We need a solar panel cleaning robot for service crews on ground-mounted solar farms. They clean by hand now, and it's slow. The crew lifts the robot onto a row of modules and it works along the row by itself. It finds position and heading by satellite, obeys a remote control, and stops at the edge of the glass and at an emergency stop. I want at least 700 m² an hour in lanes 0.9 m wide, and 4 hours on a charge. Whatever it runs on has to stay 200 mm inside the edge of the cleaned strip. Rows slope up to 15 degrees, with gaps of 25 mm and steps of 4 mm between modules. It must stay put on the slope when power goes. The modules are rated for 5.4 kPa, so keep the mean pressure below that.

Most cleaning is dry. Some sites have a hose at 3 bar, which the robot should be able to use and tow; reckon on tugs of 100 N at the connection. It lives outdoors in sun, dust and wash water, up to 45 °C in the shade, so IP65. Two people carry it, but one of them may take the whole weight for a moment. Keep it under 50 kg. It has to lie in the van in a space 1.35 m long, 1.25 m wide and 0.35 m high.

We'd build 300 a year. We have our own machine shop, fabrication and assembly, and the usual outside firms for castings, mouldings, extrusions, printing, rubber, gears, coatings, circuit boards and catalogue parts.

## Design

**1. Loads to design for**

My mass estimate is 40 kg, and leads, fasteners and paint could bring it to 44 kg. I size everything for 44 kg, or 430 N.
- Slope: 430 × sin 15° = 111 N.
- Carrying: 430 N on one side handle, or 215 N on each end.
- Hose: 100 N on its connection.

**2. Tracks, because of the glass**

Four soft wheels 100 mm wide, each flattened over 25 mm, would press with 430 / 10,000 mm² = 43 kPa, eight times the limit. Two belts 100 mm wide with 432 mm on the glass give 430 / 86,400 mm² = 5.0 kPa. They also steer by speed difference, so nothing has to swivel.

**3. A brush beyond each end**

Between the belts there is only 270 mm, far short of a 0.9 m lane. So the brushes lie across the ends, 1,000 mm long and 170 mm in diameter. They reach 265 mm past the belts' outer edges. With one at each end, the robot sweeps ahead of its tracks in both directions and needn't turn round at the end of a row. Both heads are one assembly turned by 180 degrees, and so are both track units.

**4. Raised drive pulleys**

A drive pulley on the glass would have its axis 42 mm up, and the 82 mm motor housing would hang 1 mm above the modules. I raise the pulleys to 90 mm and let six rollers a side carry the weight. The belt then also climbs at its ends, which helps at module steps.

Belt tension at the corner rollers would tip a free bogie, so each end pair sits in a carrier on two axles. The middle pair rocks 5 degrees each way: 60 mm × sin 5° = 5.2 mm, enough for a 4 mm step.

**5. Track drive**

- The 22-tooth T10 pulley has a 35 mm pitch radius. A geared brushless motor gives 7.2 N m, or 206 N a track, and 18 N m at peak.
- Turning on the spot with a grip of 0.6 needs 430 × 0.6 × 0.432 / 4 = 28 N m. Over the 370 mm track spacing that is 75 N a track, and the slope adds 56 N.
- At 120 rpm the belt runs at 0.44 m/s. Work is at 0.25 m/s.
- A spring-applied brake must hold the slope without power: 56 × 0.035 = 2.0 N m at each pulley, or 3.7 N m with the hose pulling. Its torque has yet to be specified.
- A 6005 bearing in the housing and a 6002 on a stub screwed to the side plate carry the pulley, so belt pull stays off the gearbox.

Two M5 jack screws tension the idler. With the arms and the side plate off on that side, the idler moves back 7 mm and slides out, so a belt can be changed with the drive pulley in place.

**6. Brush heads set by hand**

Brush height changes only with wear and for loading, so a lift motor would stand idle. Each head turns on two pivots from −10 to +30 degrees, and an M8 screw in a curved slot clamps each arm. The slot's ends are the stops. Lowering the head by 4 to 5 degrees presses the bristles 15 to 18 mm into the glass line.

The head weighs about 9 N m at the hinge. Each clamp, 42 mm from the pivot, must hold 9 / 2 / 0.042 = 107 N by friction. Lifting the robot by the beam handles turns that round, to about 190 N the other way.

The brush gets 3.2 N m at 250 rpm. A bristle load of 20 N at a friction of 0.5 takes 20 × 0.5 × 0.085 = 0.85 N m. The 42 mm motor lies in the beam's channel, only 1.5 mm from the bristles, so it is a sealed IP67 unit. The polypropylene brush core slides on its hubs with 10 mm of end room for heat.

**7. Box, power and sensing**

The box is 612 × 248 × 146 mm, of 2 mm sheet. The battery lies low in the middle: 25.6 V × 30 Ah = 768 Wh, or 4.5 hours at an expected 170 W. Four drivers at 8.5 A take 34 A of the pack's 60 A. They bolt to the side walls, which cool them.

Two satellite antennas stand 371 mm apart on the lid for heading. The lid's middle screws are 10 mm off centre, so it can't go on backwards. The stop button drops the contactor and switches off all four drivers.

Four edge sensors look down 76 mm ahead of the corner rollers. At 0.25 m/s, 0.12 s to tell an edge from a gap takes 30 mm, and braking at 1 m/s² takes 31 mm, which leaves 15 mm. At full speed this would not fit, so the controller must limit speed near edges.

**8. Water and leads**

A manifold screwed to the rear wall takes the hose's tug. From there an 8 mm hose runs to a copper pipe on each head, with nine 0.8 mm jets giving about 4 litres a minute at 3 bar. Hoses and motor leads loop behind each beam so that the head can swing, then run clipped in its channel. Each head's motor lead ends in a sealed plug on the box.

**9. Making 300 a year**

- Box, lid, fenders, beams, brackets: aluminium 5052, laser-cut and bent. The box is welded, then powder coated. Bends have an inside radius equal to the sheet thickness.
- Side and inner plates: 5 mm aluminium 6061, laser-cut, with countersinks made in a jig.
- Arms and bearing blocks: milled from 6061 flat bar.
- Axles, hubs, stubs, housings: turned from 6061 or stainless 303.
- Rollers, idlers, bushes: turned acetal. The bushes run on their axles without grease.
- Drive pulleys: sawn from extruded toothed bar, then turned.
- Handles: bent 10 mm stainless 304 rod with welded feet.
- Drive cover: moulded ASA, with 1 degree of draft.
- Gaskets: die-cut foam, squeezed from 3 to 2 mm against metal spacers.
- Bought: motors, drivers, battery, belts, brushes, bearings, seals, antennas, receiver, modem, sensors, switches and plugs.

**10. Assembly and service**

1. Weld and coat the box; fit nuts, studs, handles and hose manifold.
2. Screw on the inner plates with their axles.
3. Fit the motor drivers. Join each gearmotor to its housing on the bench, lower it into the box and screw it on from outside.
4. Add pulleys, rollers, slack belts, idlers and fenders.
5. Pass the cross rods through, close with the side plates and tension the belts.
6. Fit the arms, then battery, tray with its boards, pole cap, battery plug and lid.
7. Build the heads separately, hang them, and set brush depth on flat glass.

For service, a hatch in the front wall opens a 56 × 36 mm window, and ten screws free the lid.

**11. Check against the brief**

- Lane and output: 0.25 × 0.9 × 3,600 = 810 m²/h before turns. Lane met by the 1,000 mm brushes; output to be timed on a real row.
- Running gear 200 mm inside the strip: met, 260 mm with the brush at the end of its play.
- Mean pressure: met, 5.0 kPa on unbroken glass at 44 kg with the heads raised. Across a 25 mm gap it is 430 / (200 × 407) = 5.28 kPa. With the end roller pairs 8 mm further in it would be 430 / (200 × 391) = 5.5 kPa there, just over the limit. With each brush bearing 20 N it is 4.8 kPa even across the gap. The limit is reached at 440 N, or 44.8 kg, so this counts only once the finished robot has been weighed below that. At a 4 mm step it isn't shown: 430 N passes 5.4 kPa once less than 398 mm of each belt touches. The contact there has to be worked out, and if it's too short, the end pairs must rock. Local pressure under the rollers is to be tested.
- Slope: drive force met, 75 + 56 + 50 = 181 N a track with the hose, against 206 N. With the brushes taking 40 N off the tracks, the grip needed is 111 / (415 − 40) = 0.30, to be tested on wet glass. With the hose pulling 100 N downhill it rises to about 0.56, which is the weakest point of wet work: there the need to stay put is missed. A safety rope must run from the uphill side plate to a slider on a line stretched along the row's upper edge, and be set in each lane so short that the tracks can't slide off the glass. The strength and give of rope and line have to be worked out.
- Holding without power: the brakes are there, but their torque has yet to be specified; grip to be tested.
- Gaps and steps: to be tested. The middle pair can follow a 4 mm step, but the end pairs can't rock.
- Four hours: to be tested; it holds only if the mean draw stays near 170 W.
- Navigation, remote control, edge stop and emergency stop: fitted, to be tested.
- Hose connection at 3 bar and 100 N: to be tested.
- IP65 and heat: to be tested, above all the lid seal, whose screws are up to 272 mm apart.
- Mass: met by estimate, 40 to 44 kg of the 50 allowed; to be weighed.
- One-person lift by a side handle: each foot sees 11 N m and its seat opens at 16 N m, so that joint holds, given 3.9 kN of preload in its M5 screw; the tightening torque has to be set to suit. The 2 mm box wall behind it is to be tested.
- Carrying by the beam handles: not shown. If one person takes the whole weight there, each clamp must hold about 490 N, and the M8 screw's preload has to be worked out for it.
- Van space: met. It is 1,180 × 1,126 × 315 mm in a space of 1,350 × 1,250 × 350 mm, and at most about 1,200 mm long while a head swings.

One more hazard is open: the contactor's battery pole and the logic fuse stay live with the main switch off. The battery lead must come off before work there. So the plus lead ends in a touch-proof screw plug on the battery, reached from above with the lid off, and the pole has an insulating cap. A warning label must be added; the model has none yet.

The model that follows doesn't have the rope and its line. Without them the robot can't be released for wet work on slopes.

design.py (build123d, millimetres) builds the pieces and their assembly, and ends with product, the parts list, where each made piece names the folder of its shop programs. Its other words: bodies: what moves as one, the first standing still; joins: how the copies of a body hold; joints: a tree, each at 0 in the pose drawn; stops: copies that meet at the end of a range; couples: gears, screws, belts and cables; rolls: how it runs on the floor; cables: drawn only; order: each copy with the way it comes from, and how far; show: about six seconds of the product at work; along: threaded on before the wire is fixed; yearly: how many are made in a year; spec: the ratings, loads, sizes and flows of such a product; drives: what moves each axis; tools: tool points with their payload. Part 1 of 3:

FILE: design.py
import math
from functools import cache

from build123d import *


# Tracked solar-panel cleaning robot. The front is at -x. The two track units are alike and stand turned by 180 degrees; so do the two heads.
# A track unit has its own frame: x along the travel, y up, z outward from the middle of the robot.
# A head has its own frame: x from the hinge to the brush axis, y up the beam's web, z along the brush, with the drive at -z.

# ---------------------------------------------------------------- standard sizes
PITCH = {3: 0.5, 4: 0.7, 5: 0.8, 6: 1, 8: 1.25}
CLEAR = {3: 3.4, 4: 4.5, 5: 5.5, 6: 6.6, 8: 9}
KEY_AF = {3: 2, 4: 2.5, 5: 3, 6: 4, 8: 5}
BUTTON_HEAD = {3: (5.7, 1.65), 4: (7.6, 2.2), 5: (9.5, 2.75), 6: (10.5, 3.3), 8: (14, 4.4)}  # ISO 7380
CAP_HEAD = {5: (8.5, 5)}  # ISO 4762
SINK = 2.24  # ISO 10642 head, in diameters
CLINCH = {3: (4.2, 6.3, 1.5), 4: (5.4, 7.9, 2), 5: (6.4, 8.7, 2)}  # shank, body, height
BLIND = {3: (3.9, 8.7, 4.4), 4: (5.2, 10.3, 6.2), 5: (6, 10.3, 6.2)}  # closed clinch nut, type B: barrel, height, end of thread
CORD, O_GROOVE = 2, (2.7, 1.5)  # O-ring cord, and its groove's width and depth
B608, B6002, B6005 = (8, 22, 7, 12.5), (15, 32, 9, 20.4), (25, 47, 12, 32)  # bore, outside, width, inner ring
B3002 = (15, 32, 13, 20.4)  # double-row angular contact
EDGE = 0.5  # lead-in on turned pieces
K6 = 0.01  # a shaft under a turning inner ring is this much over size
N7, IN_PLASTIC = 0.02, 0.08  # interference of an outer ring in aluminium, and of what is pressed into plastic

# ---------------------------------------------------------------- box and lid
SHEET = 2
BOX_X, BOX_Y, BOX_LOW, BOX_TOP = 306, 124, 40, 186
RIM = 18
LID_X, LID_Y, LID_TOP, LID_SKIRT = 309, 127, 190, 28
GASKET_T, GASKET_GAP = 3, 2  # foam as cut and as squeezed
SPACER_D = {3: 6, 4: 7}  # spacers in the gaskets take the screws' load
RIM_X, RIM_Y = BOX_X - 11, BOX_Y - 11
LID_KEY = 10  # the middle screws stand off centre, so that the lid and its heading antennas go on one way only
LID_SCREWS = [(x, s * RIM_Y) for x in (-262, LID_KEY, 262) for s in (1, -1)] + [(s * RIM_X, y) for s in (1, -1) for y in (-70, 70)]
ROD_X, ROD_Z, ROD_D = 292, 150, 12
GROMMET_HOLE = 15
HANDLE_D, HANDLE_R = 10, 15
SIDE_HANDLE_X, SIDE_HANDLE_Z, SIDE_HANDLE_FOOT, SIDE_HANDLE_LEG, SIDE_HANDLE_RISE = 76, 150, 16, 22, 50
HANDLE_TAP, HANDLE_PAD = 11, (44, 20, 5)  # a pad behind each foot spreads its moment into the sheet
FOOT_D, FOOT_T, FOOT_BOSS_D, FOOT_H, FOOT_BACK = 22, 3, 14, 8, 0.5  # the rod ends so far short of the foot's seat
# End walls, seen as the rear one: (y, z)
SOCKET_AT, VENT_AT, SWITCH_AT, FUSE_AT = (80, 128), (72, 98), (-88, 128), (-88, 97)
COUPLING_AT, COUPLING_OUT, COUPLING_PORT, COUPLING_DROP, COUPLING_RISE, COUPLING_EAR = (-68, 128), 20, 12, 20, 44, 5  # the one water inlet, on the rear wall
COUPLING_SCREWS = [(s * 24, 0) for s in (1, -1)]
HOSE_D, HOSE_BORE, FLOOR_HOSE_Y, FLOOR_HOSE_Z, FLOOR_CLIPS = 8, 6, COUPLING_AT[0] - COUPLING_PORT, BOX_LOW - 7, (-250, 0, 250)
HATCH_Z, HATCH_W, HATCH_H = 106, 84, 64
HATCH_SCREWS = [(a * (HATCH_W / 2 - 7), b * (HATCH_H / 2 - 7)) for a in (1, -1) for b in (1, -1)]
WINDOW_W, WINDOW_H = 56, 36  # service opening behind the hatch
SENSOR_GLANDS = [(s * ROD_X, 126) for s in (1, -1)]  # in the side walls
# On the lid
MASTS = [(-171, 180, 98), (200, 0, 158)]  # x, turn of the screw pattern, bearing of the coax gland
FLANGE_D, FLANGE_T, EAR_AT, EAR_D, GLAND_AT, GLAND_TURN = 86, 5, 49, 16, 30, 158
EAR_TURNS = (60, 180, 300)
POST_D, POST_H = 22, 60
UNC_D, UNC_PITCH, UNC_L = 15.875, 25.4 / 11, 16  # 5/8-11 UNC survey thread
ANTENNA_D, ANTENNA_RIM, ANTENNA_H = 165, 34, 60
PUCKS = [(-274, 48), (-274, -48), (274, -22)]
START_AT, MODE_AT = (-269, 0), (278, -68)
STOP_AT = (-70, 88)  # faces up, 50 clear of the antenna's rim and 350 from the nearer brush
CHARGE_AT = (270, 88)  # faces up, with nothing over it

# ---------------------------------------------------------------- inside the box
FLOOR = BOX_LOW + SHEET
BATTERY = (280, 160, 88)
BATTERY_Z = FLOOR + GASKET_GAP
BATTERY_SOCKET, BATTERY_SOCKET_D, BATTERY_SOCKET_L, BATTERY_PLUG_L = (-BATTERY[0] / 2, -42, 26), 20, 9, 30  # the plus pole, in the battery's frame
TRAY_TOP = BATTERY_Z + BATTERY[2] + GASKET_GAP + SHEET
TRAY_X, TRAY_Y, TRAY_FOOT, TRAY_TAB, TRAY_TAB_W = 143, 83, 101, 30, 100
TRAY_STUDS = [(a * 128, b * 94) for a in (1, -1) for b in (1, -1)]
CONTACTOR_AT, CONTACTOR_D, CONTACTOR_H, CONTACTOR_POLE, CONTACTOR_EARS, CONTACTOR_EAR = (-178, 50), 40, 58, 10, 28, 3
CONTACTOR_STUDS = [(CONTACTOR_AT[0], CONTACTOR_AT[1] + s * CONTACTOR_EARS) for s in (1, -1)]
FLOOR_STUDS = TRAY_STUDS + CONTACTOR_STUDS
BOARD_T, BOARD_R, BOARD_Z = 1.6, 3, TRAY_TOP - SHEET + 8
VOLTS, DRIVER_AMPS, PACK_AMPS, COIL_OHMS = 25.6, 8.5, 60, 96
POWER_SIZE, CONTROL_SIZE, CONTROL_X = (120, 140), (66, 140), 99
POWER_HOLES = [(a * 54, b * 64) for a in (1, -1) for b in (1, -1)] + [(-54, 0), (54, 0)]
CONTROL_HOLES = [(a * 27, y) for a in (1, -1) for y in (-64, 0, 64)]
BOARD_HOLES = POWER_HOLES + [(CONTROL_X + x, y) for x, y in CONTROL_HOLES]
POWER_PLUGS = {"plus": (-47, 14), "minus": (-47, -14), "drivers": [(a * 35, b * 63) for b in (-1, 1) for a in (-1, 1)],
               "link": (53, -16), "stop": (53, 16), "logic": (53, 40), "coil": (53, -40)}
CONTROL_PLUGS = {"link": (-27, 16), "can": [(-11, -63), (-11, 63)], "sensors": [(11, -63), (11, 63), (27, -50), (27, 50)],
                 "receiver": (-27, -44), "modem": (-27, 44), "start": (27, 16), "mode": (27, -16)}
MODULE_X, MODULE_Y, MODULE, MODULE_EARS = -102, 46, (50, 46, 18), 31
MODULE_STUDS = [(MODULE_X + a * MODULE_EARS, b * MODULE_Y) for b in (-1, 1) for a in (1, -1)]
DRIVER_X, DRIVER_Z, DRIVER, DRIVER_SCREW = 62, 86, (84, 54, 20), 50
DRIVER_EAR = 3

# ---------------------------------------------------------------- track unit
PLATE_T = 5
INNER_OUT, SIDE_IN = BOX_Y + PLATE_T, 241
SIDE_OUT, TRACK_MID, TRACK_GAP = SIDE_IN + PLATE_T, (INNER_OUT + SIDE_IN) / 2, SIDE_IN - INNER_OUT
SIDE_OUTLINE = [(197, 30, 30), (272, 84, 25), (308, 86, 10), (308, 168, 6), (207, 168, 35), (167, 146, 30)]  # x, height, corner radius
BELT_W, BELT_BACK, TOOTH_H, RIB_W, RIB_H = 100, 8, 2.5, 10, 3.5  # T10 with a 6 mm rubber face and a K10 guide rib
PULLEY_X, PULLEY_Z, PULLEY_TEETH, PULLEY_D = 238, 90, 22, 68.15  # T10
IDLER_D, IDLER_W, IDLER_AF = 63.2, 90, 8  # the axle's ends have flats, which keep it from turning in the slots
IDLER_SLOT_X, IDLER_SLOT = -238, (24, IDLER_AF + 0.3, 2.5)  # in the side plate: length, width, corner radius
IDLER_BACK = 7  # the inner plate's slot is so much longer: with the side plate off, the idler goes back so far and slides out past the belt's rib
IDLER_X = -237.8  # where a belt of 123 teeth is taut
FLOAT = 0.2  # end play a side of the acetal wheels, which grow in the sun
JACK_X, JACK_AF, JACK_L, JACK_OFF, JACK_PIN, JACK_SEAT = -191, 12, 40, 53, 5, 2.5
# The belt turns up round the corner rollers and would tip a bogie there, so each end pair sits in a carrier on two axles. The middle pair rocks.
CARRIER_X, CARRIER_TAIL = 186, (68, 39)
BOGIE_Z, BOGIE_HALF, BOGIE_T, BOGIE_SWING = 60, 30, 4, 5
ROLLER_PAIRS = (-CARRIER_X, 0, CARRIER_X)
ROLLER_D, ROLLER_W, SHIM_T = 48, 80, 1
ROLLER_Z = BELT_BACK + TOOTH_H + ROLLER_D / 2
BOGIE_GAP = ROLLER_W + 2 * (SHIM_T + FLOAT)
BOGIE_STOP, STOP_D, STOP_L, STOP_TAP, STOP_HOLE_D = 20, 10, 14.5, 9, 13.5
BOGIE_STOP_AT = (0, BOGIE_Z - BOGIE_STOP)
INNER_WINDOWS, INNER_WINDOW = [(-68, 84), (68, 84)], (106, 60, 10)  # they bare the wall that cools the drivers
BUSH_D, BUSH_L = 16, (TRACK_GAP - BOGIE_GAP) / 2 - BOGIE_T - 0.3
AXLE_D = 12
AXLE_AF, STUB_AF, FLAT_L = 10, 17, 12  # spanner flats
AXLE_TAP, ROLLER_TAP, STUB_TAP, M5_TAP, BLOCK_TAP = 14, 10, 13, 11, 7  # depths of thread
AXLES = [(x, BOGIE_Z) for x in ROLLER_PAIRS] + [(s * CARRIER_TAIL[0], CARRIER_TAIL[1]) for s in (-1, 1)]
MOUNTS = [(-215, 120), (-135, 62), (0, 122), (135, 62), (135, 120)]
DRIVER_STUDS = [(a * DRIVER_X + b * DRIVER_SCREW, DRIVER_Z) for a in (-1, 1) for b in (-1, 1)]
MOTOR_FACE, MOTOR_PCD, MOTOR_PILOT, MOTOR_SHAFT, MOTOR_L = 100, 70, 50, 14, 160  # 60 mm planetary flange
HOUSING_D, HOUSING_SPIGOT, HOUSING_PCD, SEAL = 82, 46, 64, (28, 38, 7)
HOUSING_RING, HUB_RING = 72, 23  # bores of the O-rings at the box wall and round the hub's bore
HUB_FLANGE_D, HUB_FLANGE_T, HUB_PCD, HUB_RECESS = 50, 5, 38, 10
PULLEY_IN = TRACK_MID - BELT_W / 2
FENDER_T, FENDER_TOP, FENDER_X, FENDER_OUT, FENDER_LIP, FENDER_DROP, FENDER_FLANGE = 1.5, 137, 246, 235, 24, 25, 150
FENDER_SCREWS = [(x, 144.5) for x in (-215, 0, 215)]
# An edge sensor looks down from each end of each side plate, under the arm: 76 ahead of the corner roller and 17 outside the belt.
SENSOR, SENSOR_LOW, SENSOR_HOLES, SENSOR_OUTLET = (32, 20, 12), 78, [(-10, 15), (10, 15)], (0, 16)
SENSORS = [(s * ROD_X, SENSOR_LOW) for s in (1, -1)]
SENSOR_SCREWS = [(x + dx, y + dy) for x, y in SENSORS for dx, dy in SENSOR_HOLES]

# ---------------------------------------------------------------- head
HEAD_TILT, HEAD_RANGE = 17, (-10, 30)
BRUSH_X, BRUSH_D, BRUSH_L, CORE_D, CORE_BORE = 222, 170, 1000, 50, 42
BRUSH_END = BRUSH_L / 2 + 5  # the polypropylene core slides on its hubs; of this room 40 K take half
TUFT_ROWS, TUFTS, TUFT_L = 50, 36, 9  # the filament is drawn as tufts
BEAM_T, WEB_X, WEB_TOP, WEB_LOW, BEAM_FLANGE, BEAM_HALF = 2.5, 85, 24, -40, 27, 528
WEB_MID, FLANGE_LINE = (WEB_TOP + WEB_LOW) / 2, WEB_X + 16
SLOTS, SLOT_L, SLOT_W = [(y, s * z) for y in (WEB_MID + 15, WEB_MID - 14) for z in (333, 433) for s in (1, -1)], 84, 9
LEAD_HOLE_Z, LEAD_HOLE_D, LEAD_D = 124, 11, 7
LEAD_X, LEAD_CLIPS = 114.8, (30, -150, -330)
HOSE_Y, HOSE_CLIPS = -23, (100, 240, 383)  # the hose comes through the middle of the web and runs under the lead
FLANGE_SLOT, FLANGE_SLOT_Z, WEB_DRAINS = (10, 4), 473, [(y, s * 521) for y in (12, -21) for s in (1, -1)]
BEAM_HANDLE_Z, BEAM_HANDLE_H = 64, 42
ARM_T, ARM_TAIL, ARM_TAIL_D, ARM_END, ARM_W = 12, (-40, -14), 52, WEB_X - 0.5, 56
ARM_WINDOWS, ARM_WINDOW, ARM_WINDOW_TURN = [(x, -13) for x in (19, 32, 45)], (32, 7), 70
ARM_BUSH, SLEEVE_SPIGOT, CLAMP_HOLE = (12, 14), 9, 8.5
CLAMP_AF, CLAMP_FLANGE, WASHER = 11, 4, (8.4, 16, 1.6)
CLAMP_SLOT, CLAMP_RUN_OUT = CLAMP_AF + 0.6, 2.4  # the slot runs on by so many degrees for the length of the nut's neck
ANGLE = (30, 20, 3)
ANGLE_ROWS, ANGLE_ARM_HOLE, ANGLE_WEB_HOLE = (15, -15), 19, 12
ARM_OUT = SIDE_OUT + ARM_T
END_T, END_OUT, END_FLANGE, END_BACK, END_TOP_X = 2.5, 533, 28, 52, 218
END_IN, END_START, END_TOP = END_OUT - END_T, WEB_X + BEAM_T + 2 * END_T, WEB_TOP + END_T
END_SCREWS = [(y, z) for y in (12, -10) for z in (489, 504)]
END_TOP_Z = END_IN - 10
BLOCK_T, BLOCK_TAIL, BLOCK_NOSE, BLOCK_TOP_SCREWS, BLOCK_SIDE_SCREW, BLOCK_REBATE = 16, 40, 20, (-31, -15), -30, 3
BRUSH_MOTOR, BRUSH_MOTOR_D, BRUSH_MOTOR_L, BRUSH_MOTOR_PCD, BRUSH_MOTOR_PILOT, BRUSH_MOTOR_SHAFT = (LEAD_X, WEB_MID), 42, 145, 35, 22, 10
BRUSH_MOTOR_GLAND = 16
MOTOR_TEETH, BRUSH_TEETH, HTD_W, HTD_Z = 24, 20, 15, END_OUT + 5  # HTD 325-5M-15; a spanner passes under the pulley to the motor's bolts
MOTOR_SLOT, BLOCK_SEAT = 1.5, B3002[2] + 0.5  # the double-row bearing takes the moment of the belt's pull
BRUSH_HUB_L, BRUSH_HUB_RIM, CROSS_PIN_D, CROSS_PIN_IN, STUB_IN = 40, 3, 5, 20, 34
DRIVE_END_D, KEY, KEY_Z = 12, (4, 14), HTD_Z + 1 + HTD_W / 2 - BRUSH_END  # DIN 6885 A 4 x 4 x 14
COVER_W, COVER_T, COVER_LOW, COVER_NOSE_X, COVER_DRAFT = 30, 2.5, -42, 224, 1
TAB_LOW, TAB_W, TAB_SCREWS, TAB_LINE = COVER_LOW + COVER_T, 17, (140, 190), END_OUT + 10
SKIRT_L, SKIRT_LOW, SKIRT_LIP, SKIRT_R, SKIRT_SCREWS = 1000, -80, 55, 12, (-440, -220, 0, 220, 440)
PIPE_AT, PIPE_D, PIPE_FROM, PIPE_TO, NOZZLES, CLIPS = (117.5, 19), 6, -492, 430, range(-440, 401, 105), (-425, -320, -210, 210, 320, 412)
INLET_L, INLET_BRANCH_Z, INLET_BRANCH = 80, 60, 15
INLET_TURN = math.degrees(math.atan2(LEAD_X - PIPE_AT[0], PIPE_AT[1] - HOSE_Y))


# ================================================================ helpers
def polar(radius, degrees, centre=(0, 0)):
    return centre[0] + radius * math.cos(math.radians(degrees)), centre[1] + radius * math.sin(math.radians(degrees))


def ring_of(diameter, first, centre=(0, 0)):
    return [polar(diameter / 2, first + 90 * k, centre) for k in range(4)]


def contour(steps, bore=False, edge=EDGE):
    """(radius, z) along steps (diameter, from, to), with a chamfer on each corner that stands out."""
    out, way = [], -1 if bore else 1
    for k, (d, z0, z1) in enumerate(steps):
        for z, other, inward in ((z0, k - 1, 1), (z1, k + 1, -1)):
            rise = way * (d - steps[other][0]) / 2 if 0 <= other < len(steps) else 1
            corner = [(d / 2 - way * edge, z), (d / 2, z + inward * edge)] if rise > 1.5 * edge and edge else [(d / 2, z)]
            out += corner[::inward]
    return out


def half_section(outside, bore=(), edge=EDGE):
    """The sketch that a turned piece is revolved from. A bore that starts above the piece's foot is blind."""
    outer, inner = contour(outside, edge=edge), contour(bore, True, edge)
    if not bore:
        inner = [(0, outer[0][1]), (0, outer[-1][1])]
    elif bore[0][1] > outside[0][1]:
        inner = [(0, outer[0][1]), (0, bore[0][1] - 0.3 * bore[0][0]), (bore[0][0] / 2, bore[0][1])] + inner[2:]
    with BuildSketch(Plane.XZ) as section:
        Polygon(*outer, *inner[::-1], align=None)
    return section.sketch


def rounded_outline(corners, plane=Plane.XY):
    """A polygon of (x, y, corner radius)."""
    with BuildSketch(plane) as outline:
        Polygon(*[c[:2] for c in corners], align=None)
        for x, y, radius in corners:
            if radius:
                fillet(outline.vertices().sort_by_distance((x, y, 0))[0], radius)
    return outline.sketch


def bent_section(path, t, plane):
    """Sheet of thickness t on the left of path, bent with an inside radius of t."""
    ways = [(Vector(*b) - Vector(*a)).normalized() for a, b in zip(path, path[1:])]
    near, far = [], []
    for point, a, b in zip(path, ways[:1] + ways, ways + ways[-1:]):
        turn, left = a.cross(b).Z, Vector(-a.Y - b.Y, a.X + b.X) * (t / (1 + a.dot(b)))
        radii = (0, 0) if abs(turn) < 1e-6 else (2 * t, t) if turn > 0 else (t, 2 * t)
        near.append((*point, radii[0]))
        far.append((point[0] + left.X, point[1] + left.Y, radii[1]))
    return rounded_outline(near + far[::-1], plane)


def tangents(wheels):
    """The straight runs (start, end) of a band laid anticlockwise round wheels (x, y, radius)."""
    runs = []
    for (x0, y0, r0), (x1, y1, r1) in zip(wheels, wheels[1:] + wheels[:1]):
        turn = math.degrees(math.atan2(y1 - y0, x1 - x0) - math.acos((r0 - r1) / math.hypot(x1 - x0, y1 - y0)))
        runs.append((polar(r0, turn, (x0, y0)), polar(r1, turn, (x1, y1))))
    return runs


def wrapped(wheels, plane=Plane.XY):
    """The face inside that band."""
    runs = tangents(wheels)
    with BuildSketch(plane) as face:
        with BuildLine():
            for (a, b), (c, _), wheel in zip(runs, runs[1:] + runs[:1], wheels[1:] + wheels[:1]):
                Line(a, b)
                if wheel[2]:
                    TangentArc(b, c, tangent=Vector(*b) - Vector(*a))
        make_face()
    return face.sketch


def drill_depth(size, depth):
    return round(depth + 3 * PITCH[size], 1)


def drilled(d, depth):
    """A blind hole with the drill's point, from the origin toward -z."""
    with BuildPart() as hole:
        with BuildSketch(Plane.XZ):
            Polygon((0, 0), (d / 2, 0), (d / 2, -depth), (0, -depth - 0.3 * d), align=None)
        revolve(axis=Axis.Z)
    return hole.part


@cache
def tapped(size, depth):
    with BuildPart() as hole:
        add(drilled(size - PITCH[size], drill_depth(size, depth)))
        disc(size, -depth, 0)
    return hole.part


def facing(point, way, x=None):
    """A place whose z points along way."""
    return Plane(origin=point, x_dir=x or ((0, 1, 0) if way[0] else (1, 0, 0)), z_dir=way).location


UP, DOWN = (0, 0, 1), (0, 0, -1)


def holes(points, d, plane=Plane.XY, deep=None):
    """Round holes square to a plane, right through or so deep to each side."""
    with BuildSketch(plane) as circles:
        with Locations(*points):
            Circle(d / 2)
    extrude(circles.sketch, amount=deep or 2 * BRUSH_L, both=True, mode=Mode.SUBTRACT)


def countersinks(points, size, z, way):
    with Locations(*[facing((x, y, z), way) for x, y in points]):
        CounterSinkHole(CLEAR[size] / 2, SINK * size / 2, counter_sink_angle=90)


def taps(places, size, depth):
    with Locations(*places):
        add(tapped(size, depth), mode=Mode.SUBTRACT)


def disc(d, z0, z1, at=(0, 0), mode=Mode.ADD):
    with Locations((*at, (z0 + z1) / 2)):
        Cylinder(d / 2, abs(z1 - z0), mode=mode)


def block(x0, x1, y0, y1, z0, z1, mode=Mode.ADD):
    with Locations(((x0 + x1) / 2, (y0 + y1) / 2, (z0 + z1) / 2)):
        Box(abs(x1 - x0), abs(y1 - y0), abs(z1 - z0), mode=mode)


def hexagon(across, z0, z1, mode=Mode.ADD):
    with BuildSketch(Plane.XY.offset(z0)) as flats:
        RegularPolygon(across / 2, 6, major_radius=False)
    extrude(flats.sketch, amount=z1 - z0, mode=mode)


def flats(across, z0, z1, turn=0):
    """Two flats square to x, or turned so far about z."""
    with Locations(Rot(0, 0, turn)):
        for s in (1, -1):
            block(s * across / 2, s * 2 * across, -2 * across, 2 * across, z0, z1, Mode.SUBTRACT)


def in_head(point, lift=0):
    """A point of the head, in the side plate's coordinates."""
    return polar(math.hypot(*point), math.degrees(math.atan2(point[1], point[0])) - HEAD_TILT + lift, (ROD_X, ROD_Z))


def gland_place(mast):
    return polar(GLAND_AT, mast[2], (mast[0], 0))


def mast_screws(mast):
    return [polar(EAR_AT, a + mast[1], (mast[0], 0)) for a in EAR_TURNS]


# ================================================================ box
def make_tub():
    with BuildPart() as tub:
        path = [(RIM - BOX_Y, BOX_TOP), (-BOX_Y, BOX_TOP), (-BOX_Y, BOX_LOW), (BOX_Y, BOX_LOW), (BOX_Y, BOX_TOP), (BOX_Y - RIM, BOX_TOP)]
        extrude(bent_section(path, SHEET, Plane.YZ), amount=BOX_X, both=True)
        for wall in (Plane.XZ.offset(BOX_Y), Plane.XZ.rotated((0, 0, 180)).offset(BOX_Y)):
            for points, d in (([(PULLEY_X, PULLEY_Z)], HOUSING_SPIGOT + 0.5), (ring_of(HOUSING_PCD, 0, (PULLEY_X, PULLEY_Z)), CLEAR[5]),
                              (MOUNTS, CLINCH[5][0]), (DRIVER_STUDS, 4), (FENDER_SCREWS, CLINCH[4][0]), (SENSOR_GLANDS, 12.3),
                              ([(s * ROD_X, ROD_Z) for s in (1, -1)], GROMMET_HOLE), ([(s * SIDE_HANDLE_X, SIDE_HANDLE_Z) for s in (1, -1)], CLEAR[5])):
                holes(points, d, wall, 2 * SHEET)
        holes(LID_SCREWS[:6], CLINCH[4][0], Plane.XY.offset(BOX_TOP), 2 * SHEET)
        holes(FLOOR_STUDS, 4, Plane.XY.offset(BOX_LOW), 2 * SHEET)
    return tub.part


def end_wall(openings):
    """An end wall with its outer face at x = 0. openings: ((y, z), diameter)."""
    inside, tongue, bend = BOX_Y - SHEET, BOX_Y - RIM - 0.3, BOX_TOP - 2 * SHEET
    with BuildPart() as wall:
        extrude(rounded_outline([(-inside, FLOOR, SHEET), (inside, FLOOR, SHEET), (inside, BOX_TOP - SHEET, SHEET), (-inside, BOX_TOP - SHEET, SHEET)], Plane.YZ), amount=-SHEET)
        block(-SHEET, 0, -tongue - SHEET, tongue + SHEET, bend - SHEET, BOX_TOP, Mode.SUBTRACT)  # bend reliefs
        extrude(bent_section([(0, bend - SHEET), (0, BOX_TOP), (-RIM, BOX_TOP)], SHEET, Plane.XZ), amount=tongue, both=True)
        holes([(x - BOX_X, y) for x, y in LID_SCREWS[6:8]], CLINCH[4][0])
        for at, d in openings:
            holes([at], d, Plane.YZ)
    return wall.part


def make_front_wall():
    with BuildPart() as wall:
        add(end_wall([(SOCKET_AT, 20.3), (VENT_AT, 12.3), (SWITCH_AT, 22.3), (FUSE_AT, 16.3)]))
        holes([(y, HATCH_Z + z) for y, z in HATCH_SCREWS], CLINCH[3][0], Plane.YZ)
        with BuildSketch(Plane.YZ):
            with Locations((0, HATCH_Z)):
                RectangleRounded(WINDOW_W, WINDOW_H, 5)
        extrude(amount=-SHEET, mode=Mode.SUBTRACT)
    return wall.part


def make_rear_wall():
    return end_wall([(SOCKET_AT, 20.3), *[((COUPLING_AT[0] + y, COUPLING_AT[1] + z), CLINCH[5][0]) for y, z in COUPLING_SCREWS]])


def make_lid():
    """The top face is at z = 0."""
    with BuildPart() as lid:
        for long, wide, plane in ((LID_X, LID_Y, Plane.YZ), (LID_Y, LID_X, Plane.XZ)):
            extrude(bent_section([(wide, -LID_SKIRT), (wide, 0), (-wide, 0), (-wide, -LID_SKIRT)], SHEET, plane), amount=long - 2 * SHEET, both=True)
        for s in (1, -1):  # the corners, which lie outside the gasket, keep their reliefs and are not welded shut
            block(-LID_X + SHEET + 0.2, LID_X - SHEET - 0.2, s * LID_Y, s * (LID_Y - SHEET), -LID_SKIRT, -2.5 * SHEET)
            block(s * LID_X, s * (LID_X - SHEET), -LID_Y + SHEET + 0.2, LID_Y - SHEET - 0.2, -LID_SKIRT, -2.5 * SHEET)
        holes(LID_SCREWS, CLEAR[4])
        holes([p for mast in MASTS for p in mast_screws(mast)], CLINCH[5][0])
        holes(PUCKS + [START_AT] + [gland_place(mast) for mast in MASTS], 12.3)
        holes([MODE_AT], 6.3)
        holes([STOP_AT, CHARGE_AT], 16.3)
    return lid.part


LID_GASKET = (2 * (BOX_X - SHEET), 2 * (BOX_Y - SHEET), 3), (2 * (BOX_X - RIM), 2 * (BOX_Y - RIM), 3)  # outside and window: length, width, radius
HATCH_GASKET = (HATCH_W - 1, HATCH_H - 1, 6.5), (WINDOW_W, WINDOW_H, 5)
PAD = (BATTERY[0] - 20, BATTERY[1] - 20, 8)


def make_lid_gasket():
    with BuildPart() as gasket:
        with BuildSketch():
            RectangleRounded(*LID_GASKET[0])
            RectangleRounded(*LID_GASKET[1], mode=Mode.SUBTRACT)
        extrude(amount=GASKET_T)
        holes(LID_SCREWS, SPACER_D[4])
    return gasket.part


def make_hatch():
    with BuildPart() as hatch:
        with BuildSketch():
            RectangleRounded(HATCH_W, HATCH_H, 7)
        extrude(amount=SHEET)
        holes(HATCH_SCREWS, CLEAR[3])
    return hatch.part


def make_hatch_gasket():
    with BuildPart() as gasket:
        with BuildSketch():
            RectangleRounded(*HATCH_GASKET[0])
            RectangleRounded(*HATCH_GASKET[1], mode=Mode.SUBTRACT)
        extrude(amount=GASKET_T)
        holes(HATCH_SCREWS, SPACER_D[3])
    return gasket.part


def make_tray():
    """Holds the battery down and carries the electronics."""
    with BuildPart() as tray:
        hat = [(TRAY_FOOT, FLOOR + SHEET), (TRAY_Y, FLOOR + SHEET), (TRAY_Y, TRAY_TOP), (-TRAY_Y, TRAY_TOP), (-TRAY_Y, FLOOR + SHEET), (-TRAY_FOOT, FLOOR + SHEET)]
        extrude(bent_section(hat, SHEET, Plane.YZ), amount=TRAY_X - 2 * SHEET, both=True)
        tabs = [(TRAY_X, TRAY_TOP - TRAY_TAB), (TRAY_X, TRAY_TOP), (-TRAY_X, TRAY_TOP), (-TRAY_X, TRAY_TOP - TRAY_TAB)]
        extrude(bent_section(tabs, SHEET, Plane.XZ), amount=TRAY_TAB_W / 2, both=True)
        holes(TRAY_STUDS, 5)
        holes(BOARD_HOLES, CLINCH[3][0])
        holes(MODULE_STUDS, 4)
    return tray.part


def make_battery_pad():
    with BuildPart() as pad:
        with BuildSketch():
            RectangleRounded(*PAD)
        extrude(amount=GASKET_T)
    return pad.part


def bare_board(size, points):
    with BuildPart() as board:
        with BuildSketch():
            RectangleRounded(*size, BOARD_R)
        extrude(amount=BOARD_T)
        holes(points, 3.2)
    return board.part


def make_power_board():
    return bare_board(POWER_SIZE, POWER_HOLES)


def make_controller_board():
    return bare_board(CONTROL_SIZE, CONTROL_HOLES)


def bow_handle(half, corners):
    """A bow whose feet stand on z = 0 at x = +-half. corners: (y, z) along one leg."""
    with BuildPart() as handle:
        with BuildLine() as path:
            leg = [(0, 0), *corners]
            FilletPolyline(*[(-half, y, z) for y, z in leg], *[(half, y, z) for y, z in leg[::-1]], radius=HANDLE_R)
        with BuildSketch():
            with Locations((-half, 0)):
                Circle(HANDLE_D / 2)
        sweep(path=path.line)
        taps([facing((s * half, 0, 0), DOWN) for s in (1, -1)], 5, HANDLE_TAP)
    return handle.part


def make_side_handle():
    kink = HANDLE_R * math.tan(math.radians(SIDE_HANDLE_RISE / 2))
    knee = (0, SIDE_HANDLE_FOOT + kink)
    return bow_handle(SIDE_HANDLE_X, [knee, polar(kink + SIDE_HANDLE_LEG + HANDLE_R, 90 - SIDE_HANDLE_RISE, knee)])


def make_beam_handle():
    return bow_handle(BEAM_HANDLE_Z, [(0, BEAM_HANDLE_H)])


HANDLE_FOOT = [(FOOT_D, 0, FOOT_T), (FOOT_BOSS_D, FOOT_T, FOOT_H)], [(HANDLE_D + 2 * O_GROOVE[0], 0, O_GROOVE[1]), (HANDLE_D + 0.1, O_GROOVE[1], FOOT_H)]


def make_handle_foot():
    """Welded round the rod's end. Its seat stays shut to 16 N m, against 11 of the carrying load; on the box, an O-ring lies in its recess."""
    with BuildPart() as foot:
        revolve(half_section(*HANDLE_FOOT, edge=0), Axis.Z)
    return foot.part


def make_handle_pad():
    with BuildPart() as pad:
        with BuildSketch():
            RectangleRounded(*HANDLE_PAD[:2], 3)
        extrude(amount=HANDLE_PAD[2])
        holes([(0, 0)], CLEAR[5])
    return pad.part


def make_antenna_flange():
    with BuildPart() as flange:
        with BuildSketch() as outline:
            Circle(FLANGE_D / 2)
            for turn in EAR_TURNS:
                with Locations(polar(EAR_AT / 2, turn)):
                    SlotCenterToCenter(EAR_AT, EAR_D, rotation=turn)
            fillet([v for v in outline.vertices() if abs(Vector(v).length - FLANGE_D / 2) < 0.01 and v.X < FLANGE_D / 2 - 0.1], 3)
        extrude(amount=FLANGE_T)
        holes([polar(EAR_AT, a) for a in EAR_TURNS], CLEAR[5])
        holes([polar(GLAND_AT, GLAND_TURN)], 19)  # passes the gland, which seals on the lid
        countersinks([(0, 0)], 6, 0, DOWN)
    return flange.part


POST = [(POST_D, 0, POST_H), (12.5, POST_H, POST_H + 4), (UNC_D, POST_H + 4, POST_H + UNC_L)]


def make_antenna_post():
    with BuildPart() as post:
        revolve(half_section(POST), Axis.Z)
        taps([facing((0, 0, 0), DOWN)], 6, AXLE_TAP)
    return post.part


def tapped_bar(d, length, size, depth):
    with BuildPart() as bar:
        revolve(half_section([(d, 0, length)]), Axis.Z)
        taps([facing((0, 0, 0), DOWN), facing((0, 0, length), UP)], size, depth)
    return bar.part


def make_cross_rod():
    return tapped_bar(ROD_D, 2 * SIDE_IN, 6, AXLE_TAP)


# ================================================================ track unit
def make_side_plate():
    with BuildPart() as plate:
        extrude(rounded_outline(SIDE_OUTLINE + [(-x, y, r) for x, y, r in SIDE_OUTLINE[::-1]]), amount=PLATE_T)
        with BuildSketch():
            with Locations((IDLER_SLOT_X, PULLEY_Z)):
                RectangleRounded(*IDLER_SLOT)
            with Locations((0, 41)):
                SlotOverall(66, 6)  # lets grit out
            with Locations((-118, 41), (118, 41)):
                SlotOverall(22, 5)
            with Locations((-138, 41), (-150, 41)):
                Circle(2.5)
            with Locations((-214, 147), (214, 147)):
                Circle(4)  # for the safety rope's shackle
            for s in (1, -1):  # the clamp nuts' necks run in these, and their ends are the heads' stops
                arc = [in_head(ARM_TAIL, lift) for lift in (HEAD_RANGE[0] - CLAMP_RUN_OUT, 0, HEAD_RANGE[1] + CLAMP_RUN_OUT)]
                with BuildLine(mode=Mode.PRIVATE):
                    line = ThreePointArc(*[(s * x, y) for x, y in arc])
                SlotArc(line, CLAMP_SLOT)
        extrude(amount=PLATE_T, mode=Mode.SUBTRACT)
        holes([(s * ROD_X, ROD_Z) for s in (1, -1)], SLEEVE_SPIGOT)
        countersinks(AXLES + [(PULLEY_X, PULLEY_Z)], 6, PLATE_T, UP)
        with Locations(Pos(JACK_X, PULLEY_Z) * Rot(180, 0, 0)):
            add(drilled(JACK_PIN + 0.1, JACK_SEAT), mode=Mode.SUBTRACT)
            CounterSinkHole(JACK_PIN / 2, (JACK_PIN + 0.1) / 2 + EDGE, JACK_SEAT, counter_sink_angle=90)
        holes(SENSOR_SCREWS, 3)  # M3
        holes([(x + SENSOR_OUTLET[0], y + SENSOR_OUTLET[1]) for x, y in SENSORS], 6.5)
    return plate.part


def make_inner_plate():
    with BuildPart() as plate:
        extrude(wrapped([(185, 42, 15), (PULLEY_X, PULLEY_Z, 42), (-218, 120, 12), (IDLER_SLOT_X - 6, PULLEY_Z, 18), (-185, 42, 15)]), amount=PLATE_T)
        with BuildSketch():
            with Locations((IDLER_SLOT_X + IDLER_BACK / 2, PULLEY_Z)):
                RectangleRounded(IDLER_SLOT[0] + IDLER_BACK, *IDLER_SLOT[1:])
            with Locations(*INNER_WINDOWS):
                RectangleRounded(*INNER_WINDOW)
        extrude(amount=PLATE_T, mode=Mode.SUBTRACT)
        holes([(PULLEY_X, PULLEY_Z)], HOUSING_SPIGOT + 0.3)
        holes(MOUNTS, CLEAR[5])
        countersinks([BOGIE_STOP_AT], 5, 0, DOWN)
        countersinks(AXLES + [(JACK_X, PULLEY_Z)], 6, 0, DOWN)
        countersinks(ring_of(HOUSING_PCD, 0, (PULLEY_X, PULLEY_Z)), 5, PLATE_T, UP)
    return plate.part


def make_fender():
    """z = 0 lies against the box."""
    width, tip = FENDER_OUT - BOX_Y, polar(FENDER_LIP, -FENDER_DROP, (FENDER_X, FENDER_TOP))
    with BuildPart() as fender:
        path = [tip, (FENDER_X, FENDER_TOP), (-FENDER_X, FENDER_TOP), (-tip[0], tip[1])]
        extrude(bent_section(path, FENDER_T, Plane.XY.offset(2 * FENDER_T)), amount=width - 2 * FENDER_T, dir=UP)
        flange = [(FENDER_TOP - FENDER_T, 3 * FENDER_T), (FENDER_TOP - FENDER_T, 0), (FENDER_FLANGE, 0)]
        end, near, far = FENDER_X - 14, SIDE_HANDLE_X - FOOT_D / 2 - 3, SIDE_HANDLE_X + FOOT_D / 2 + 3
        for x0, x1 in ((-end, -far), (-near, near), (far, end)):  # the flange stops short of the handle's feet
            extrude(bent_section(flange, FENDER_T, Plane.YZ.offset(x0)), amount=x1 - x0, dir=(1, 0, 0))
        holes(FENDER_SCREWS, CLEAR[4])
    return fender.part


def make_frame_axle():
    with BuildPart() as axle:
        add(tapped_bar(AXLE_D, TRACK_GAP, 6, AXLE_TAP))
        flats(AXLE_AF, (TRACK_GAP - FLAT_L) / 2, (TRACK_GAP + FLAT_L) / 2)
    return axle.part


JACK_TIP = (JACK_PIN, TRACK_GAP, TRACK_GAP + JACK_SEAT - 0.2)


def make_jack_bar():
    """Square, so that the jack screws stand on a flat and a spanner holds it."""
    with BuildPart() as bar:
        Box(JACK_AF, JACK_AF, TRACK_GAP, align=(Align.CENTER, Align.CENTER, Align.MIN))
        disc(*JACK_TIP)
        chamfer(bar.edges().sort_by(Axis.Z)[-1], EDGE)
        taps([facing((0, 0, 0), DOWN)], 6, AXLE_TAP)
    return bar.part


def make_bogie_stop():
    with BuildPart() as stop:
        revolve(half_section([(STOP_D, 0, STOP_L)]), Axis.Z)
        taps([facing((0, 0, 0), DOWN)], 5, STOP_TAP)
    return stop.part


def make_bogie_plate():
    drop = ROLLER_Z - BOGIE_Z
    with BuildPart() as plate:
        extrude(wrapped([(0, 0, 13), (-BOGIE_HALF, drop, 9), (BOGIE_HALF, drop, 9)]), amount=BOGIE_T)
        holes([(0, 0)], BUSH_D)
        holes([(s * BOGIE_HALF, drop) for s in (1, -1)], CLEAR[4])
        holes([(0, -BOGIE_STOP)], STOP_HOLE_D)
    return plate.part


CARRIER_SEATS = [(0, 0), (CARRIER_TAIL[0] - CARRIER_X, CARRIER_TAIL[1] - BOGIE_Z)]


def make_carrier_plate():
    """The corner roller is at +x."""
    drop = ROLLER_Z - BOGIE_Z
    with BuildPart() as plate:
        extrude(wrapped([*[(*seat, 13) for seat in CARRIER_SEATS], (BOGIE_HALF, drop, 9)]), amount=BOGIE_T)
        holes(CARRIER_SEATS, BUSH_D)
        holes([(s * BOGIE_HALF, drop) for s in (1, -1)], CLEAR[4])
    return plate.part


BUSH = [(20, -BUSH_L, 0), (BUSH_D + IN_PLASTIC, 0, BOGIE_T)], [(AXLE_D + 0.2, -BUSH_L, BOGIE_T)]


def make_bogie_bush():
    with BuildPart() as bush:
        revolve(half_section(*BUSH), Axis.Z)
    return bush.part


def wheel_steps(d, width, bearing, through):
    """Outside and bore of a wheel with the guide rib's groove and a bearing seat at each end."""
    half, groove, seat = width / 2, RIB_W / 2 + 1, width / 2 - bearing[2]
    return ([(d, -half, -groove), (d - 2 * RIB_H - 1, -groove, groove), (d, groove, half)],
            [(bearing[1] - IN_PLASTIC, -half, -seat), (through, -seat, seat), (bearing[1] - IN_PLASTIC, seat, half)])


ROLLER, IDLER = wheel_steps(ROLLER_D, ROLLER_W, B608, 18), wheel_steps(IDLER_D, IDLER_W, B6002, 25)


def make_roller():
    with BuildPart() as roller:
        revolve(half_section(*ROLLER), Axis.Z)
    return roller.part


def make_roller_axle():
    return tapped_bar(B608[0], BOGIE_GAP, 4, ROLLER_TAP)


def make_idler():
    with BuildPart() as idler:
        revolve(half_section(*IDLER), Axis.Z)
    return idler.part


CLIP_GROOVE, CLIP_AT = (14.3, 1.1), IDLER_W / 2 + FLOAT  # DIN 471 15 x 1
IDLER_SHOULDER, IDLER_END = TRACK_GAP / 2 - 0.2, TRACK_GAP / 2 + PLATE_T - 0.5
IDLER_AXLE = [(B6002[0], -IDLER_END, IDLER_END)]


def make_idler_axle():
    with BuildPart() as axle:
        revolve(half_section(IDLER_AXLE), Axis.Z)
        with BuildSketch(Plane.XZ):
            with Locations(*[(B6002[0] / 2, s * (CLIP_AT + CLIP_GROOVE[1] / 2)) for s in (1, -1)]):
                Rectangle(B6002[0] - CLIP_GROOVE[0], CLIP_GROOVE[1])
        revolve(axis=Axis.Z, mode=Mode.SUBTRACT)
        for s in (1, -1):
            flats(IDLER_AF, s * IDLER_SHOULDER, s * IDLER_END, 90)
        holes([(0, s * JACK_OFF) for s in (1, -1)], 5, Plane.YZ)  # M5
    return axle.part


def toothed(d, teeth, depth, mouth, floor):
    """The corners of a timing pulley's section."""
    corners = []
    for k in range(teeth):
        for radius, across in ((d / 2, -mouth), (d / 2 - depth, -floor), (d / 2 - depth, floor), (d / 2, mouth)):
            corners.append(polar(radius, 360 * k / teeth + math.degrees(math.asin(across / 2 / radius))))
    return corners


PULLEY_SECTION = toothed(PULLEY_D, PULLEY_TEETH, 2.6, 6.5, 3.8)  # T10 pulley bar
PULLEY_BORE = [(25, 32, BELT_W - B6002[2]), (B6002[1] - N7, BELT_W - B6002[2], BELT_W)]
PULLEY_GROOVE = IDLER[0][1]


def make_drive_pulley():
    with BuildPart() as pulley:
        with BuildSketch():
            Polygon(*PULLEY_SECTION, align=None)
        extrude(amount=BELT_W)
        revolve(half_section([(PULLEY_D + 2, 0, BELT_W)], PULLEY_BORE), Axis.Z, mode=Mode.INTERSECT)
        with BuildSketch(Plane.XZ):
            with Locations((PULLEY_D / 2, BELT_W / 2)):
                Rectangle(PULLEY_D - PULLEY_GROOVE[0], PULLEY_GROOVE[2] - PULLEY_GROOVE[1])
            Polygon((0, 0), (HUB_FLANGE_D / 2 + EDGE, 0), (HUB_FLANGE_D / 2, EDGE), (HUB_FLANGE_D / 2, HUB_RECESS), (0, HUB_RECESS), align=None)
        revolve(axis=Axis.Z, mode=Mode.SUBTRACT)
        disc(HUB_RING + 2 * CORD, HUB_RECESS, HUB_RECESS + O_GROOVE[1], mode=Mode.SUBTRACT)
        taps([facing((x, y, HUB_RECESS), DOWN) for x, y in ring_of(HUB_PCD, 45)], 5, M5_TAP)
    return pulley.part


BEARING_AT = 3  # from the gearbox's face
HOUSING_L = INNER_OUT - MOTOR_FACE
HOUSING_FACE = BOX_Y - SHEET - MOTOR_FACE
HOUSING = ([(HOUSING_D, 0, HOUSING_FACE), (HOUSING_SPIGOT, HOUSING_FACE, HOUSING_L)],
           [(MOTOR_PILOT, 0, BEARING_AT), (B6005[1] - N7, BEARING_AT, BEARING_AT + B6005[2]), (35, BEARING_AT + B6005[2], HOUSING_L - SEAL[2]), (SEAL[1], HOUSING_L - SEAL[2], HOUSING_L)])


def make_drive_housing():
    with BuildPart() as housing:
        revolve(half_section(*HOUSING), Axis.Z)
        with BuildSketch(Plane.XZ):
            with Locations(((HOUSING_RING + CORD) / 2, HOUSING_FACE - O_GROOVE[1] / 2)):
                Rectangle(*O_GROOVE)
        revolve(axis=Axis.Z, mode=Mode.SUBTRACT)
        taps([facing((x, y, 0), DOWN) for x, y in ring_of(MOTOR_PCD, 45)], 5, M5_TAP)
        taps([facing((x, y, HOUSING_FACE), UP) for x, y in ring_of(HOUSING_PCD, 0)], 5, M5_TAP)
    return housing.part


HUB_END = PULLEY_IN + HUB_RECESS - MOTOR_FACE
SLIP = 0.02  # the hub slides over the keyed shaft and into its bearing by hand, with retaining compound on the bearing's seat
HUB = ([(B6005[0] - SLIP, BEARING_AT + 0.5, BEARING_AT + B6005[2]), (SEAL[0], BEARING_AT + B6005[2], HUB_END - HUB_FLANGE_T), (HUB_FLANGE_D - 0.05, HUB_END - HUB_FLANGE_T, HUB_END)],
       [(MOTOR_SHAFT, BEARING_AT + 0.5, HUB_END)])
HUB_KEYWAY = (5, 9.3)  # DIN 6885


def make_drive_hub():
    with BuildPart() as hub:
        revolve(half_section(*HUB), Axis.Z)
        block(0, HUB_KEYWAY[1], -HUB_KEYWAY[0] / 2, HUB_KEYWAY[0] / 2, 0, HUB_END, Mode.SUBTRACT)
        holes(ring_of(HUB_PCD, 45), CLEAR[5])
    return hub.part


STUB_GAP = SIDE_IN - PULLEY_IN - BELT_W
PULLEY_STUB = [(B6002[0] - 0.01, -STUB_GAP - 14, -STUB_GAP), (19, -STUB_GAP, 0)]


def make_pulley_stub():
    with BuildPart() as stub:
        revolve(half_section(PULLEY_STUB), Axis.Z)
        taps([facing((0, 0, 0), UP)], 6, STUB_TAP)
        flats(STUB_AF, *PULLEY_STUB[1][1:], 90)  # a thin spanner holds these, between belt and side plate
    return stub.part


# ================================================================ head
def make_arm():
    with BuildPart() as arm:
        corner = 4
        extrude(wrapped([(*ARM_TAIL, ARM_TAIL_D / 2), (ARM_END - corner, WEB_MID - ARM_W / 2 + corner, corner), (ARM_END - corner, WEB_MID + ARM_W / 2 - corner, corner)]), amount=ARM_T)
        with BuildSketch():
            with Locations(*ARM_WINDOWS):
                SlotOverall(*ARM_WINDOW, rotation=ARM_WINDOW_TURN)
        extrude(amount=ARM_T, mode=Mode.SUBTRACT)
        holes([(0, 0)], ARM_BUSH[1])
        holes([ARM_TAIL], CLAMP_HOLE)
        holes([(WEB_X - ANGLE_ARM_HOLE, WEB_MID + y) for y in ANGLE_ROWS], 5)  # M5
    return arm.part


def make_arm_angle():
    """Stock angle 30 x 20 x 3 along z; the long leg, along x, lies on the arm."""
    long, short, wall = ANGLE
    with BuildPart() as angle:
        with BuildSketch():
            Polygon((0, 0), (long, 0), (long, wall), (wall, wall), (wall, short), (0, short), align=None)
        extrude(amount=ARM_W / 2, both=True)
        holes([(ANGLE_ARM_HOLE, z) for z in ANGLE_ROWS], CLEAR[5], Plane.XZ)
        holes([(ANGLE_WEB_HOLE, z) for z in (*ANGLE_ROWS, 0)], CLEAR[5], Plane.YZ)
    return angle.part


SLEEVE_L = ARM_T + 0.4
SLEEVE = [(SLEEVE_SPIGOT - 0.05, -4.5, 0), (ARM_BUSH[0] - 0.05, 0, SLEEVE_L), (18, SLEEVE_L, SLEEVE_L + 2)], [(6.2, -4.5, SLEEVE_L + 2)]


def make_pivot_sleeve():
    with BuildPart() as sleeve:
        revolve(half_section(*SLEEVE, edge=0.3), Axis.Z)
    return sleeve.part


CLAMP_NUT = [(20, 0, CLAMP_FLANGE), (13, CLAMP_FLANGE, CLAMP_FLANGE + PLATE_T - 0.3)]

def make_clamp_nut():
    """A low T-nut, which clears the belt. Its neck carries the thread on into the side plate's slot, where two flats keep it from turning."""
    with BuildPart() as nut:
        revolve(half_section(CLAMP_NUT), Axis.Z)
        flats(CLAMP_AF, *CLAMP_NUT[1][1:])
        holes([(0, 0)], 8)  # M8
    return nut.part


WEB_PLANE = Plane.YZ.offset(WEB_X)
WEB_NUTS = [(WEB_MID + y, s * (ARM_OUT + ANGLE_WEB_HOLE)) for s in (1, -1) for y in ANGLE_ROWS]


def flange_plane(y):
    """Level y of the head, with (x, z) as its coordinates."""
    return Plane.XZ.offset(-y)


def make_beam():
    with BuildPart() as beam:
        path = [(WEB_X + BEAM_FLANGE, WEB_TOP), (WEB_X, WEB_TOP), (WEB_X, WEB_LOW), (WEB_X + BEAM_FLANGE, WEB_LOW)]
        extrude(bent_section(path, BEAM_T, Plane.XY), amount=BEAM_HALF, both=True)
        with BuildSketch(WEB_PLANE):
            with Locations(*SLOTS):
                SlotOverall(SLOT_L, SLOT_W, rotation=90)
        extrude(amount=BEAM_T, mode=Mode.SUBTRACT)
        holes([(y, s * z) for y, z in END_SCREWS for s in (1, -1)], CLEAR[4], WEB_PLANE)
        holes(WEB_NUTS, CLINCH[5][0], WEB_PLANE)
        holes([(WEB_MID, LEAD_HOLE_Z), (HOSE_Y, 0)], LEAD_HOLE_D, WEB_PLANE)
        holes(WEB_DRAINS, 3, WEB_PLANE)
        with BuildSketch(flange_plane(WEB_TOP)):
            with Locations((FLANGE_LINE, FLANGE_SLOT_Z)):
                SlotOverall(*FLANGE_SLOT)
        extrude(amount=BEAM_T, mode=Mode.SUBTRACT)
        for y, zs, d in ((WEB_TOP, (BEAM_HANDLE_Z, -BEAM_HANDLE_Z), CLEAR[5]), (WEB_TOP, (END_TOP_Z, -END_TOP_Z), CLINCH[4][0]),
                         (WEB_LOW, (END_TOP_Z, -END_TOP_Z), CLEAR[4]),
                         (WEB_LOW, (BEAM_HANDLE_Z, -BEAM_HANDLE_Z), 9), (WEB_LOW, SKIRT_SCREWS, CLINCH[4][0])):  # the 9 mm holes pass the driver
            holes([(FLANGE_LINE, z) for z in zs], d, flange_plane(y), 2 * BEAM_T)
    return beam.part


END_FLAT, END_FOOT = END_TOP - 2 * END_T, WEB_LOW + BEAM_T
END_LOW = END_FOOT + 2 * END_T


def end_bracket(outline):
    """The plate's outer face is at z = 0, and the brush lies toward -z. It is screwed to the beam's web and to both its flanges."""
    back = WEB_X + BEAM_T
    with BuildPart() as bracket:
        extrude(outline, amount=END_T, dir=DOWN)
        top = bent_section([(END_TOP, -END_FLANGE), (END_TOP, 0), (END_TOP - 3 * END_T, 0)], END_T, Plane.YZ.offset(END_START))
        extrude(top, amount=END_TOP_X - END_START, dir=(1, 0, 0))
        extrude(bent_section([(END_START + END_T, 0), (back, 0), (back, -END_BACK)], END_T, flange_plane(WEB_MID + 2)), amount=25, both=True)
        foot = bent_section([(END_LOW + END_T, 0), (END_FOOT, 0), (END_FOOT, -END_FLANGE)], END_T, Plane.YZ.offset(END_START))
        extrude(foot, amount=WEB_X + BEAM_FLANGE - END_START, dir=(1, 0, 0))
        holes([(y, z - END_OUT) for y, z in END_SCREWS], CLINCH[4][0], Plane.YZ.offset(back), 2 * END_T)
        holes([(FLANGE_LINE, END_TOP_Z - END_OUT)], CLINCH[4][0], flange_plane(END_FOOT), 1.5 * END_T)
        holes([(x, END_TOP_Z - END_OUT) for x in (FLANGE_LINE, *(BRUSH_X + x for x in BLOCK_TOP_SCREWS))], CLEAR[4], flange_plane(END_TOP), 2 * END_T)
        holes([(BRUSH_X, 0)], 18)
        holes([(BRUSH_X + BLOCK_SIDE_SCREW, 0)], CLEAR[5])
    return bracket.part


def make_idle_bracket():
    return end_bracket(wrapped([(END_START, END_FLAT, 0), (END_START, END_LOW, 0), (WEB_X + BEAM_FLANGE + 3, END_LOW, 0), (BRUSH_X, 0, END_FLAT)]))


def make_drive_bracket():
    with BuildPart() as bracket:
        add(end_bracket(wrapped([(END_START, END_FLAT, 0), (END_START, END_LOW, 0), (COVER_NOSE_X, (END_FLAT + END_LOW) / 2, (END_FLAT - END_LOW) / 2)])))
        tab = bent_section([(TAB_LOW, TAB_W), (TAB_LOW, -END_T), (END_LOW + END_T, -END_T)], END_T, Plane.YZ.offset(TAB_SCREWS[0] - 12))
        extrude(tab, amount=TAB_SCREWS[1] - TAB_SCREWS[0] + 24, dir=(1, 0, 0))
        holes([(x, TAB_LINE - END_OUT) for x in TAB_SCREWS], CLINCH[4][0], flange_plane(TAB_LOW), 2 * END_T)
        with BuildSketch():  # the motor slides to tension the belt
            with Locations(*ring_of(BRUSH_MOTOR_PCD, 45, BRUSH_MOTOR)):
                SlotCenterToCenter(MOTOR_SLOT, CLEAR[4])
            with Locations(BRUSH_MOTOR):
                SlotCenterToCenter(MOTOR_SLOT, BRUSH_MOTOR_PILOT + 0.3)
        extrude(amount=-END_T, mode=Mode.SUBTRACT)
        mirror(about=Plane.XY, mode=Mode.REPLACE)
    return bracket.part


BLOCK_OUTLINE = [(-BLOCK_TAIL + 3, WEB_TOP - 3, 3), (-BLOCK_TAIL + 3, 3 - WEB_TOP, 3), (-9, 6 - WEB_TOP, 6), (0, 0, BLOCK_NOSE), (-9, WEB_TOP - 6, 6)]
BLOCK_LIP, BLOCK_RELIEF, COLLAR_D = 19, (26, BLOCK_SEAT + 0.4), 18  # the lip runs close round the stub and keeps bristles out


def make_bearing_block():
    """z = 0 lies against the bracket. It is tapped above and below, and so serves both ends."""
    with BuildPart() as housing:
        extrude(wrapped(BLOCK_OUTLINE), amount=BLOCK_T, dir=DOWN)
        for s in (1, -1):
            block(-BLOCK_TAIL, BLOCK_NOSE, s * (WEB_TOP - BLOCK_REBATE), s * WEB_TOP, -BLOCK_REBATE, 0, Mode.SUBTRACT)  # clears the bracket's bend
        CounterBoreHole(BLOCK_LIP / 2, (B3002[1] - N7) / 2, BLOCK_SEAT)
        disc(BLOCK_RELIEF[0], -BLOCK_RELIEF[1], 0, mode=Mode.SUBTRACT)
        chamfer([e for e in housing.edges().filter_by(GeomType.CIRCLE) if abs(e.radius - B3002[1] / 2) < 0.1 and e.arc_center.Z > -0.01], EDGE)
        holes([(BLOCK_SIDE_SCREW, 0)], 5)  # M5
        taps([facing((x, s * WEB_TOP, END_TOP_Z - END_IN), (0, s, 0)) for x in BLOCK_TOP_SCREWS for s in (1, -1)], 4, BLOCK_TAP)
    return housing.part


# Hubs and stubs: z = 0 is the face that stops the brush, +z points outward.
BRUSH_HUB = [(CORE_BORE - 0.3, -BRUSH_HUB_L, 0), (46, 0, BRUSH_HUB_RIM)], [(B3002[0], -BRUSH_HUB_L, BRUSH_HUB_RIM)]
STUB_SEAT = END_IN - BLOCK_SEAT - BRUSH_END
IDLE_STUB = [(B3002[0] - 0.02, -STUB_IN, BRUSH_HUB_RIM), (COLLAR_D, BRUSH_HUB_RIM, STUB_SEAT), (B3002[0] + K6, STUB_SEAT, HTD_Z - 1 - BRUSH_END)]
DRIVE_STUB = IDLE_STUB + [(DRIVE_END_D, IDLE_STUB[-1][2], IDLE_STUB[-1][2] + HTD_W + 5)]
KEYSEAT = 2.5


def pinned(*steps):
    with BuildPart() as part:
        revolve(half_section(*steps), Axis.Z)
        holes([(0, -CROSS_PIN_IN)], CROSS_PIN_D, Plane.YZ)
    return part.part


def make_brush_hub():
    return pinned(*BRUSH_HUB)


def make_idle_stub():
    return pinned(IDLE_STUB)


def make_drive_stub():
    with BuildPart() as stub:
        add(pinned(DRIVE_STUB))
        with BuildSketch(Plane.YZ.offset(DRIVE_END_D / 2)):
            with Locations((0, KEY_Z)):
                SlotOverall(KEY[1], KEY[0], rotation=90)
        extrude(amount=-KEYSEAT, mode=Mode.SUBTRACT)
    return stub.part


def cover_body(wall):
    """The drive cover's drafted outside, or its hollow, so far inside that. It has its nominal size at the tip of the bracket's tab."""
    radius, middle = (END_TOP - COVER_LOW) / 2, (END_TOP + COVER_LOW) / 2
    inset = wall - (END_FLANGE + TAB_W - 2) * math.tan(math.radians(COVER_DRAFT))
    with BuildPart() as body:
        mouth = wrapped([(WEB_X + 4, END_TOP - 4, 4 - inset), (WEB_X + 4, COVER_LOW + 4, 4 - inset), (COVER_NOSE_X, middle, radius - inset)], Plane.XY.offset(END_FLANGE))
        extrude(Face(mouth.faces()[0].wrapped.Reversed()), amount=COVER_W + END_FLANGE - wall, taper=COVER_DRAFT)
        fillet(body.faces().sort_by(Axis.Z)[0].edges(), 3.5 - wall)
    return body.part


def cover_step():
    """What lies beyond the cover's rim, which is stepped: only the nose reaches on over the bearing block."""
    back, rise = WEB_X + COVER_T + 0.5, END_OUT - BEAM_HALF - 0.5
    with BuildPart() as step:
        with BuildSketch(Plane.XZ):
            Polygon((0, rise), (back - 0.5, rise), (back, 0), (END_TOP_X + 0.5, 0), (END_TOP_X + 2, END_FLANGE), (0, END_FLANGE), align=None)
        extrude(amount=BRUSH_D, both=True)
    return step.part


def make_drive_cover():
    """z = 0 lies against the drive bracket, and the closed side is at -z."""
    with BuildPart() as cover:
        add(cover_body(0))
        add(cover_body(COVER_T), mode=Mode.SUBTRACT)
        add(cover_step(), mode=Mode.SUBTRACT)
        holes([(x, END_OUT - TAB_LINE) for x in TAB_SCREWS], CLEAR[4], flange_plane(COVER_LOW), 2 * COVER_T)
    return cover.part


NOZZLE_D = 0.8  # nine jets give 4 litres a minute at 3 bar


def make_spray_pipe():
    with BuildPart() as pipe:
        disc(PIPE_D, PIPE_FROM, PIPE_TO)
        holes([(0, 0)], PIPE_D - 2)
        holes([(0, z) for z in NOZZLES], NOZZLE_D, Plane.YZ.offset(PIPE_D / 2), 2)
    return pipe.part
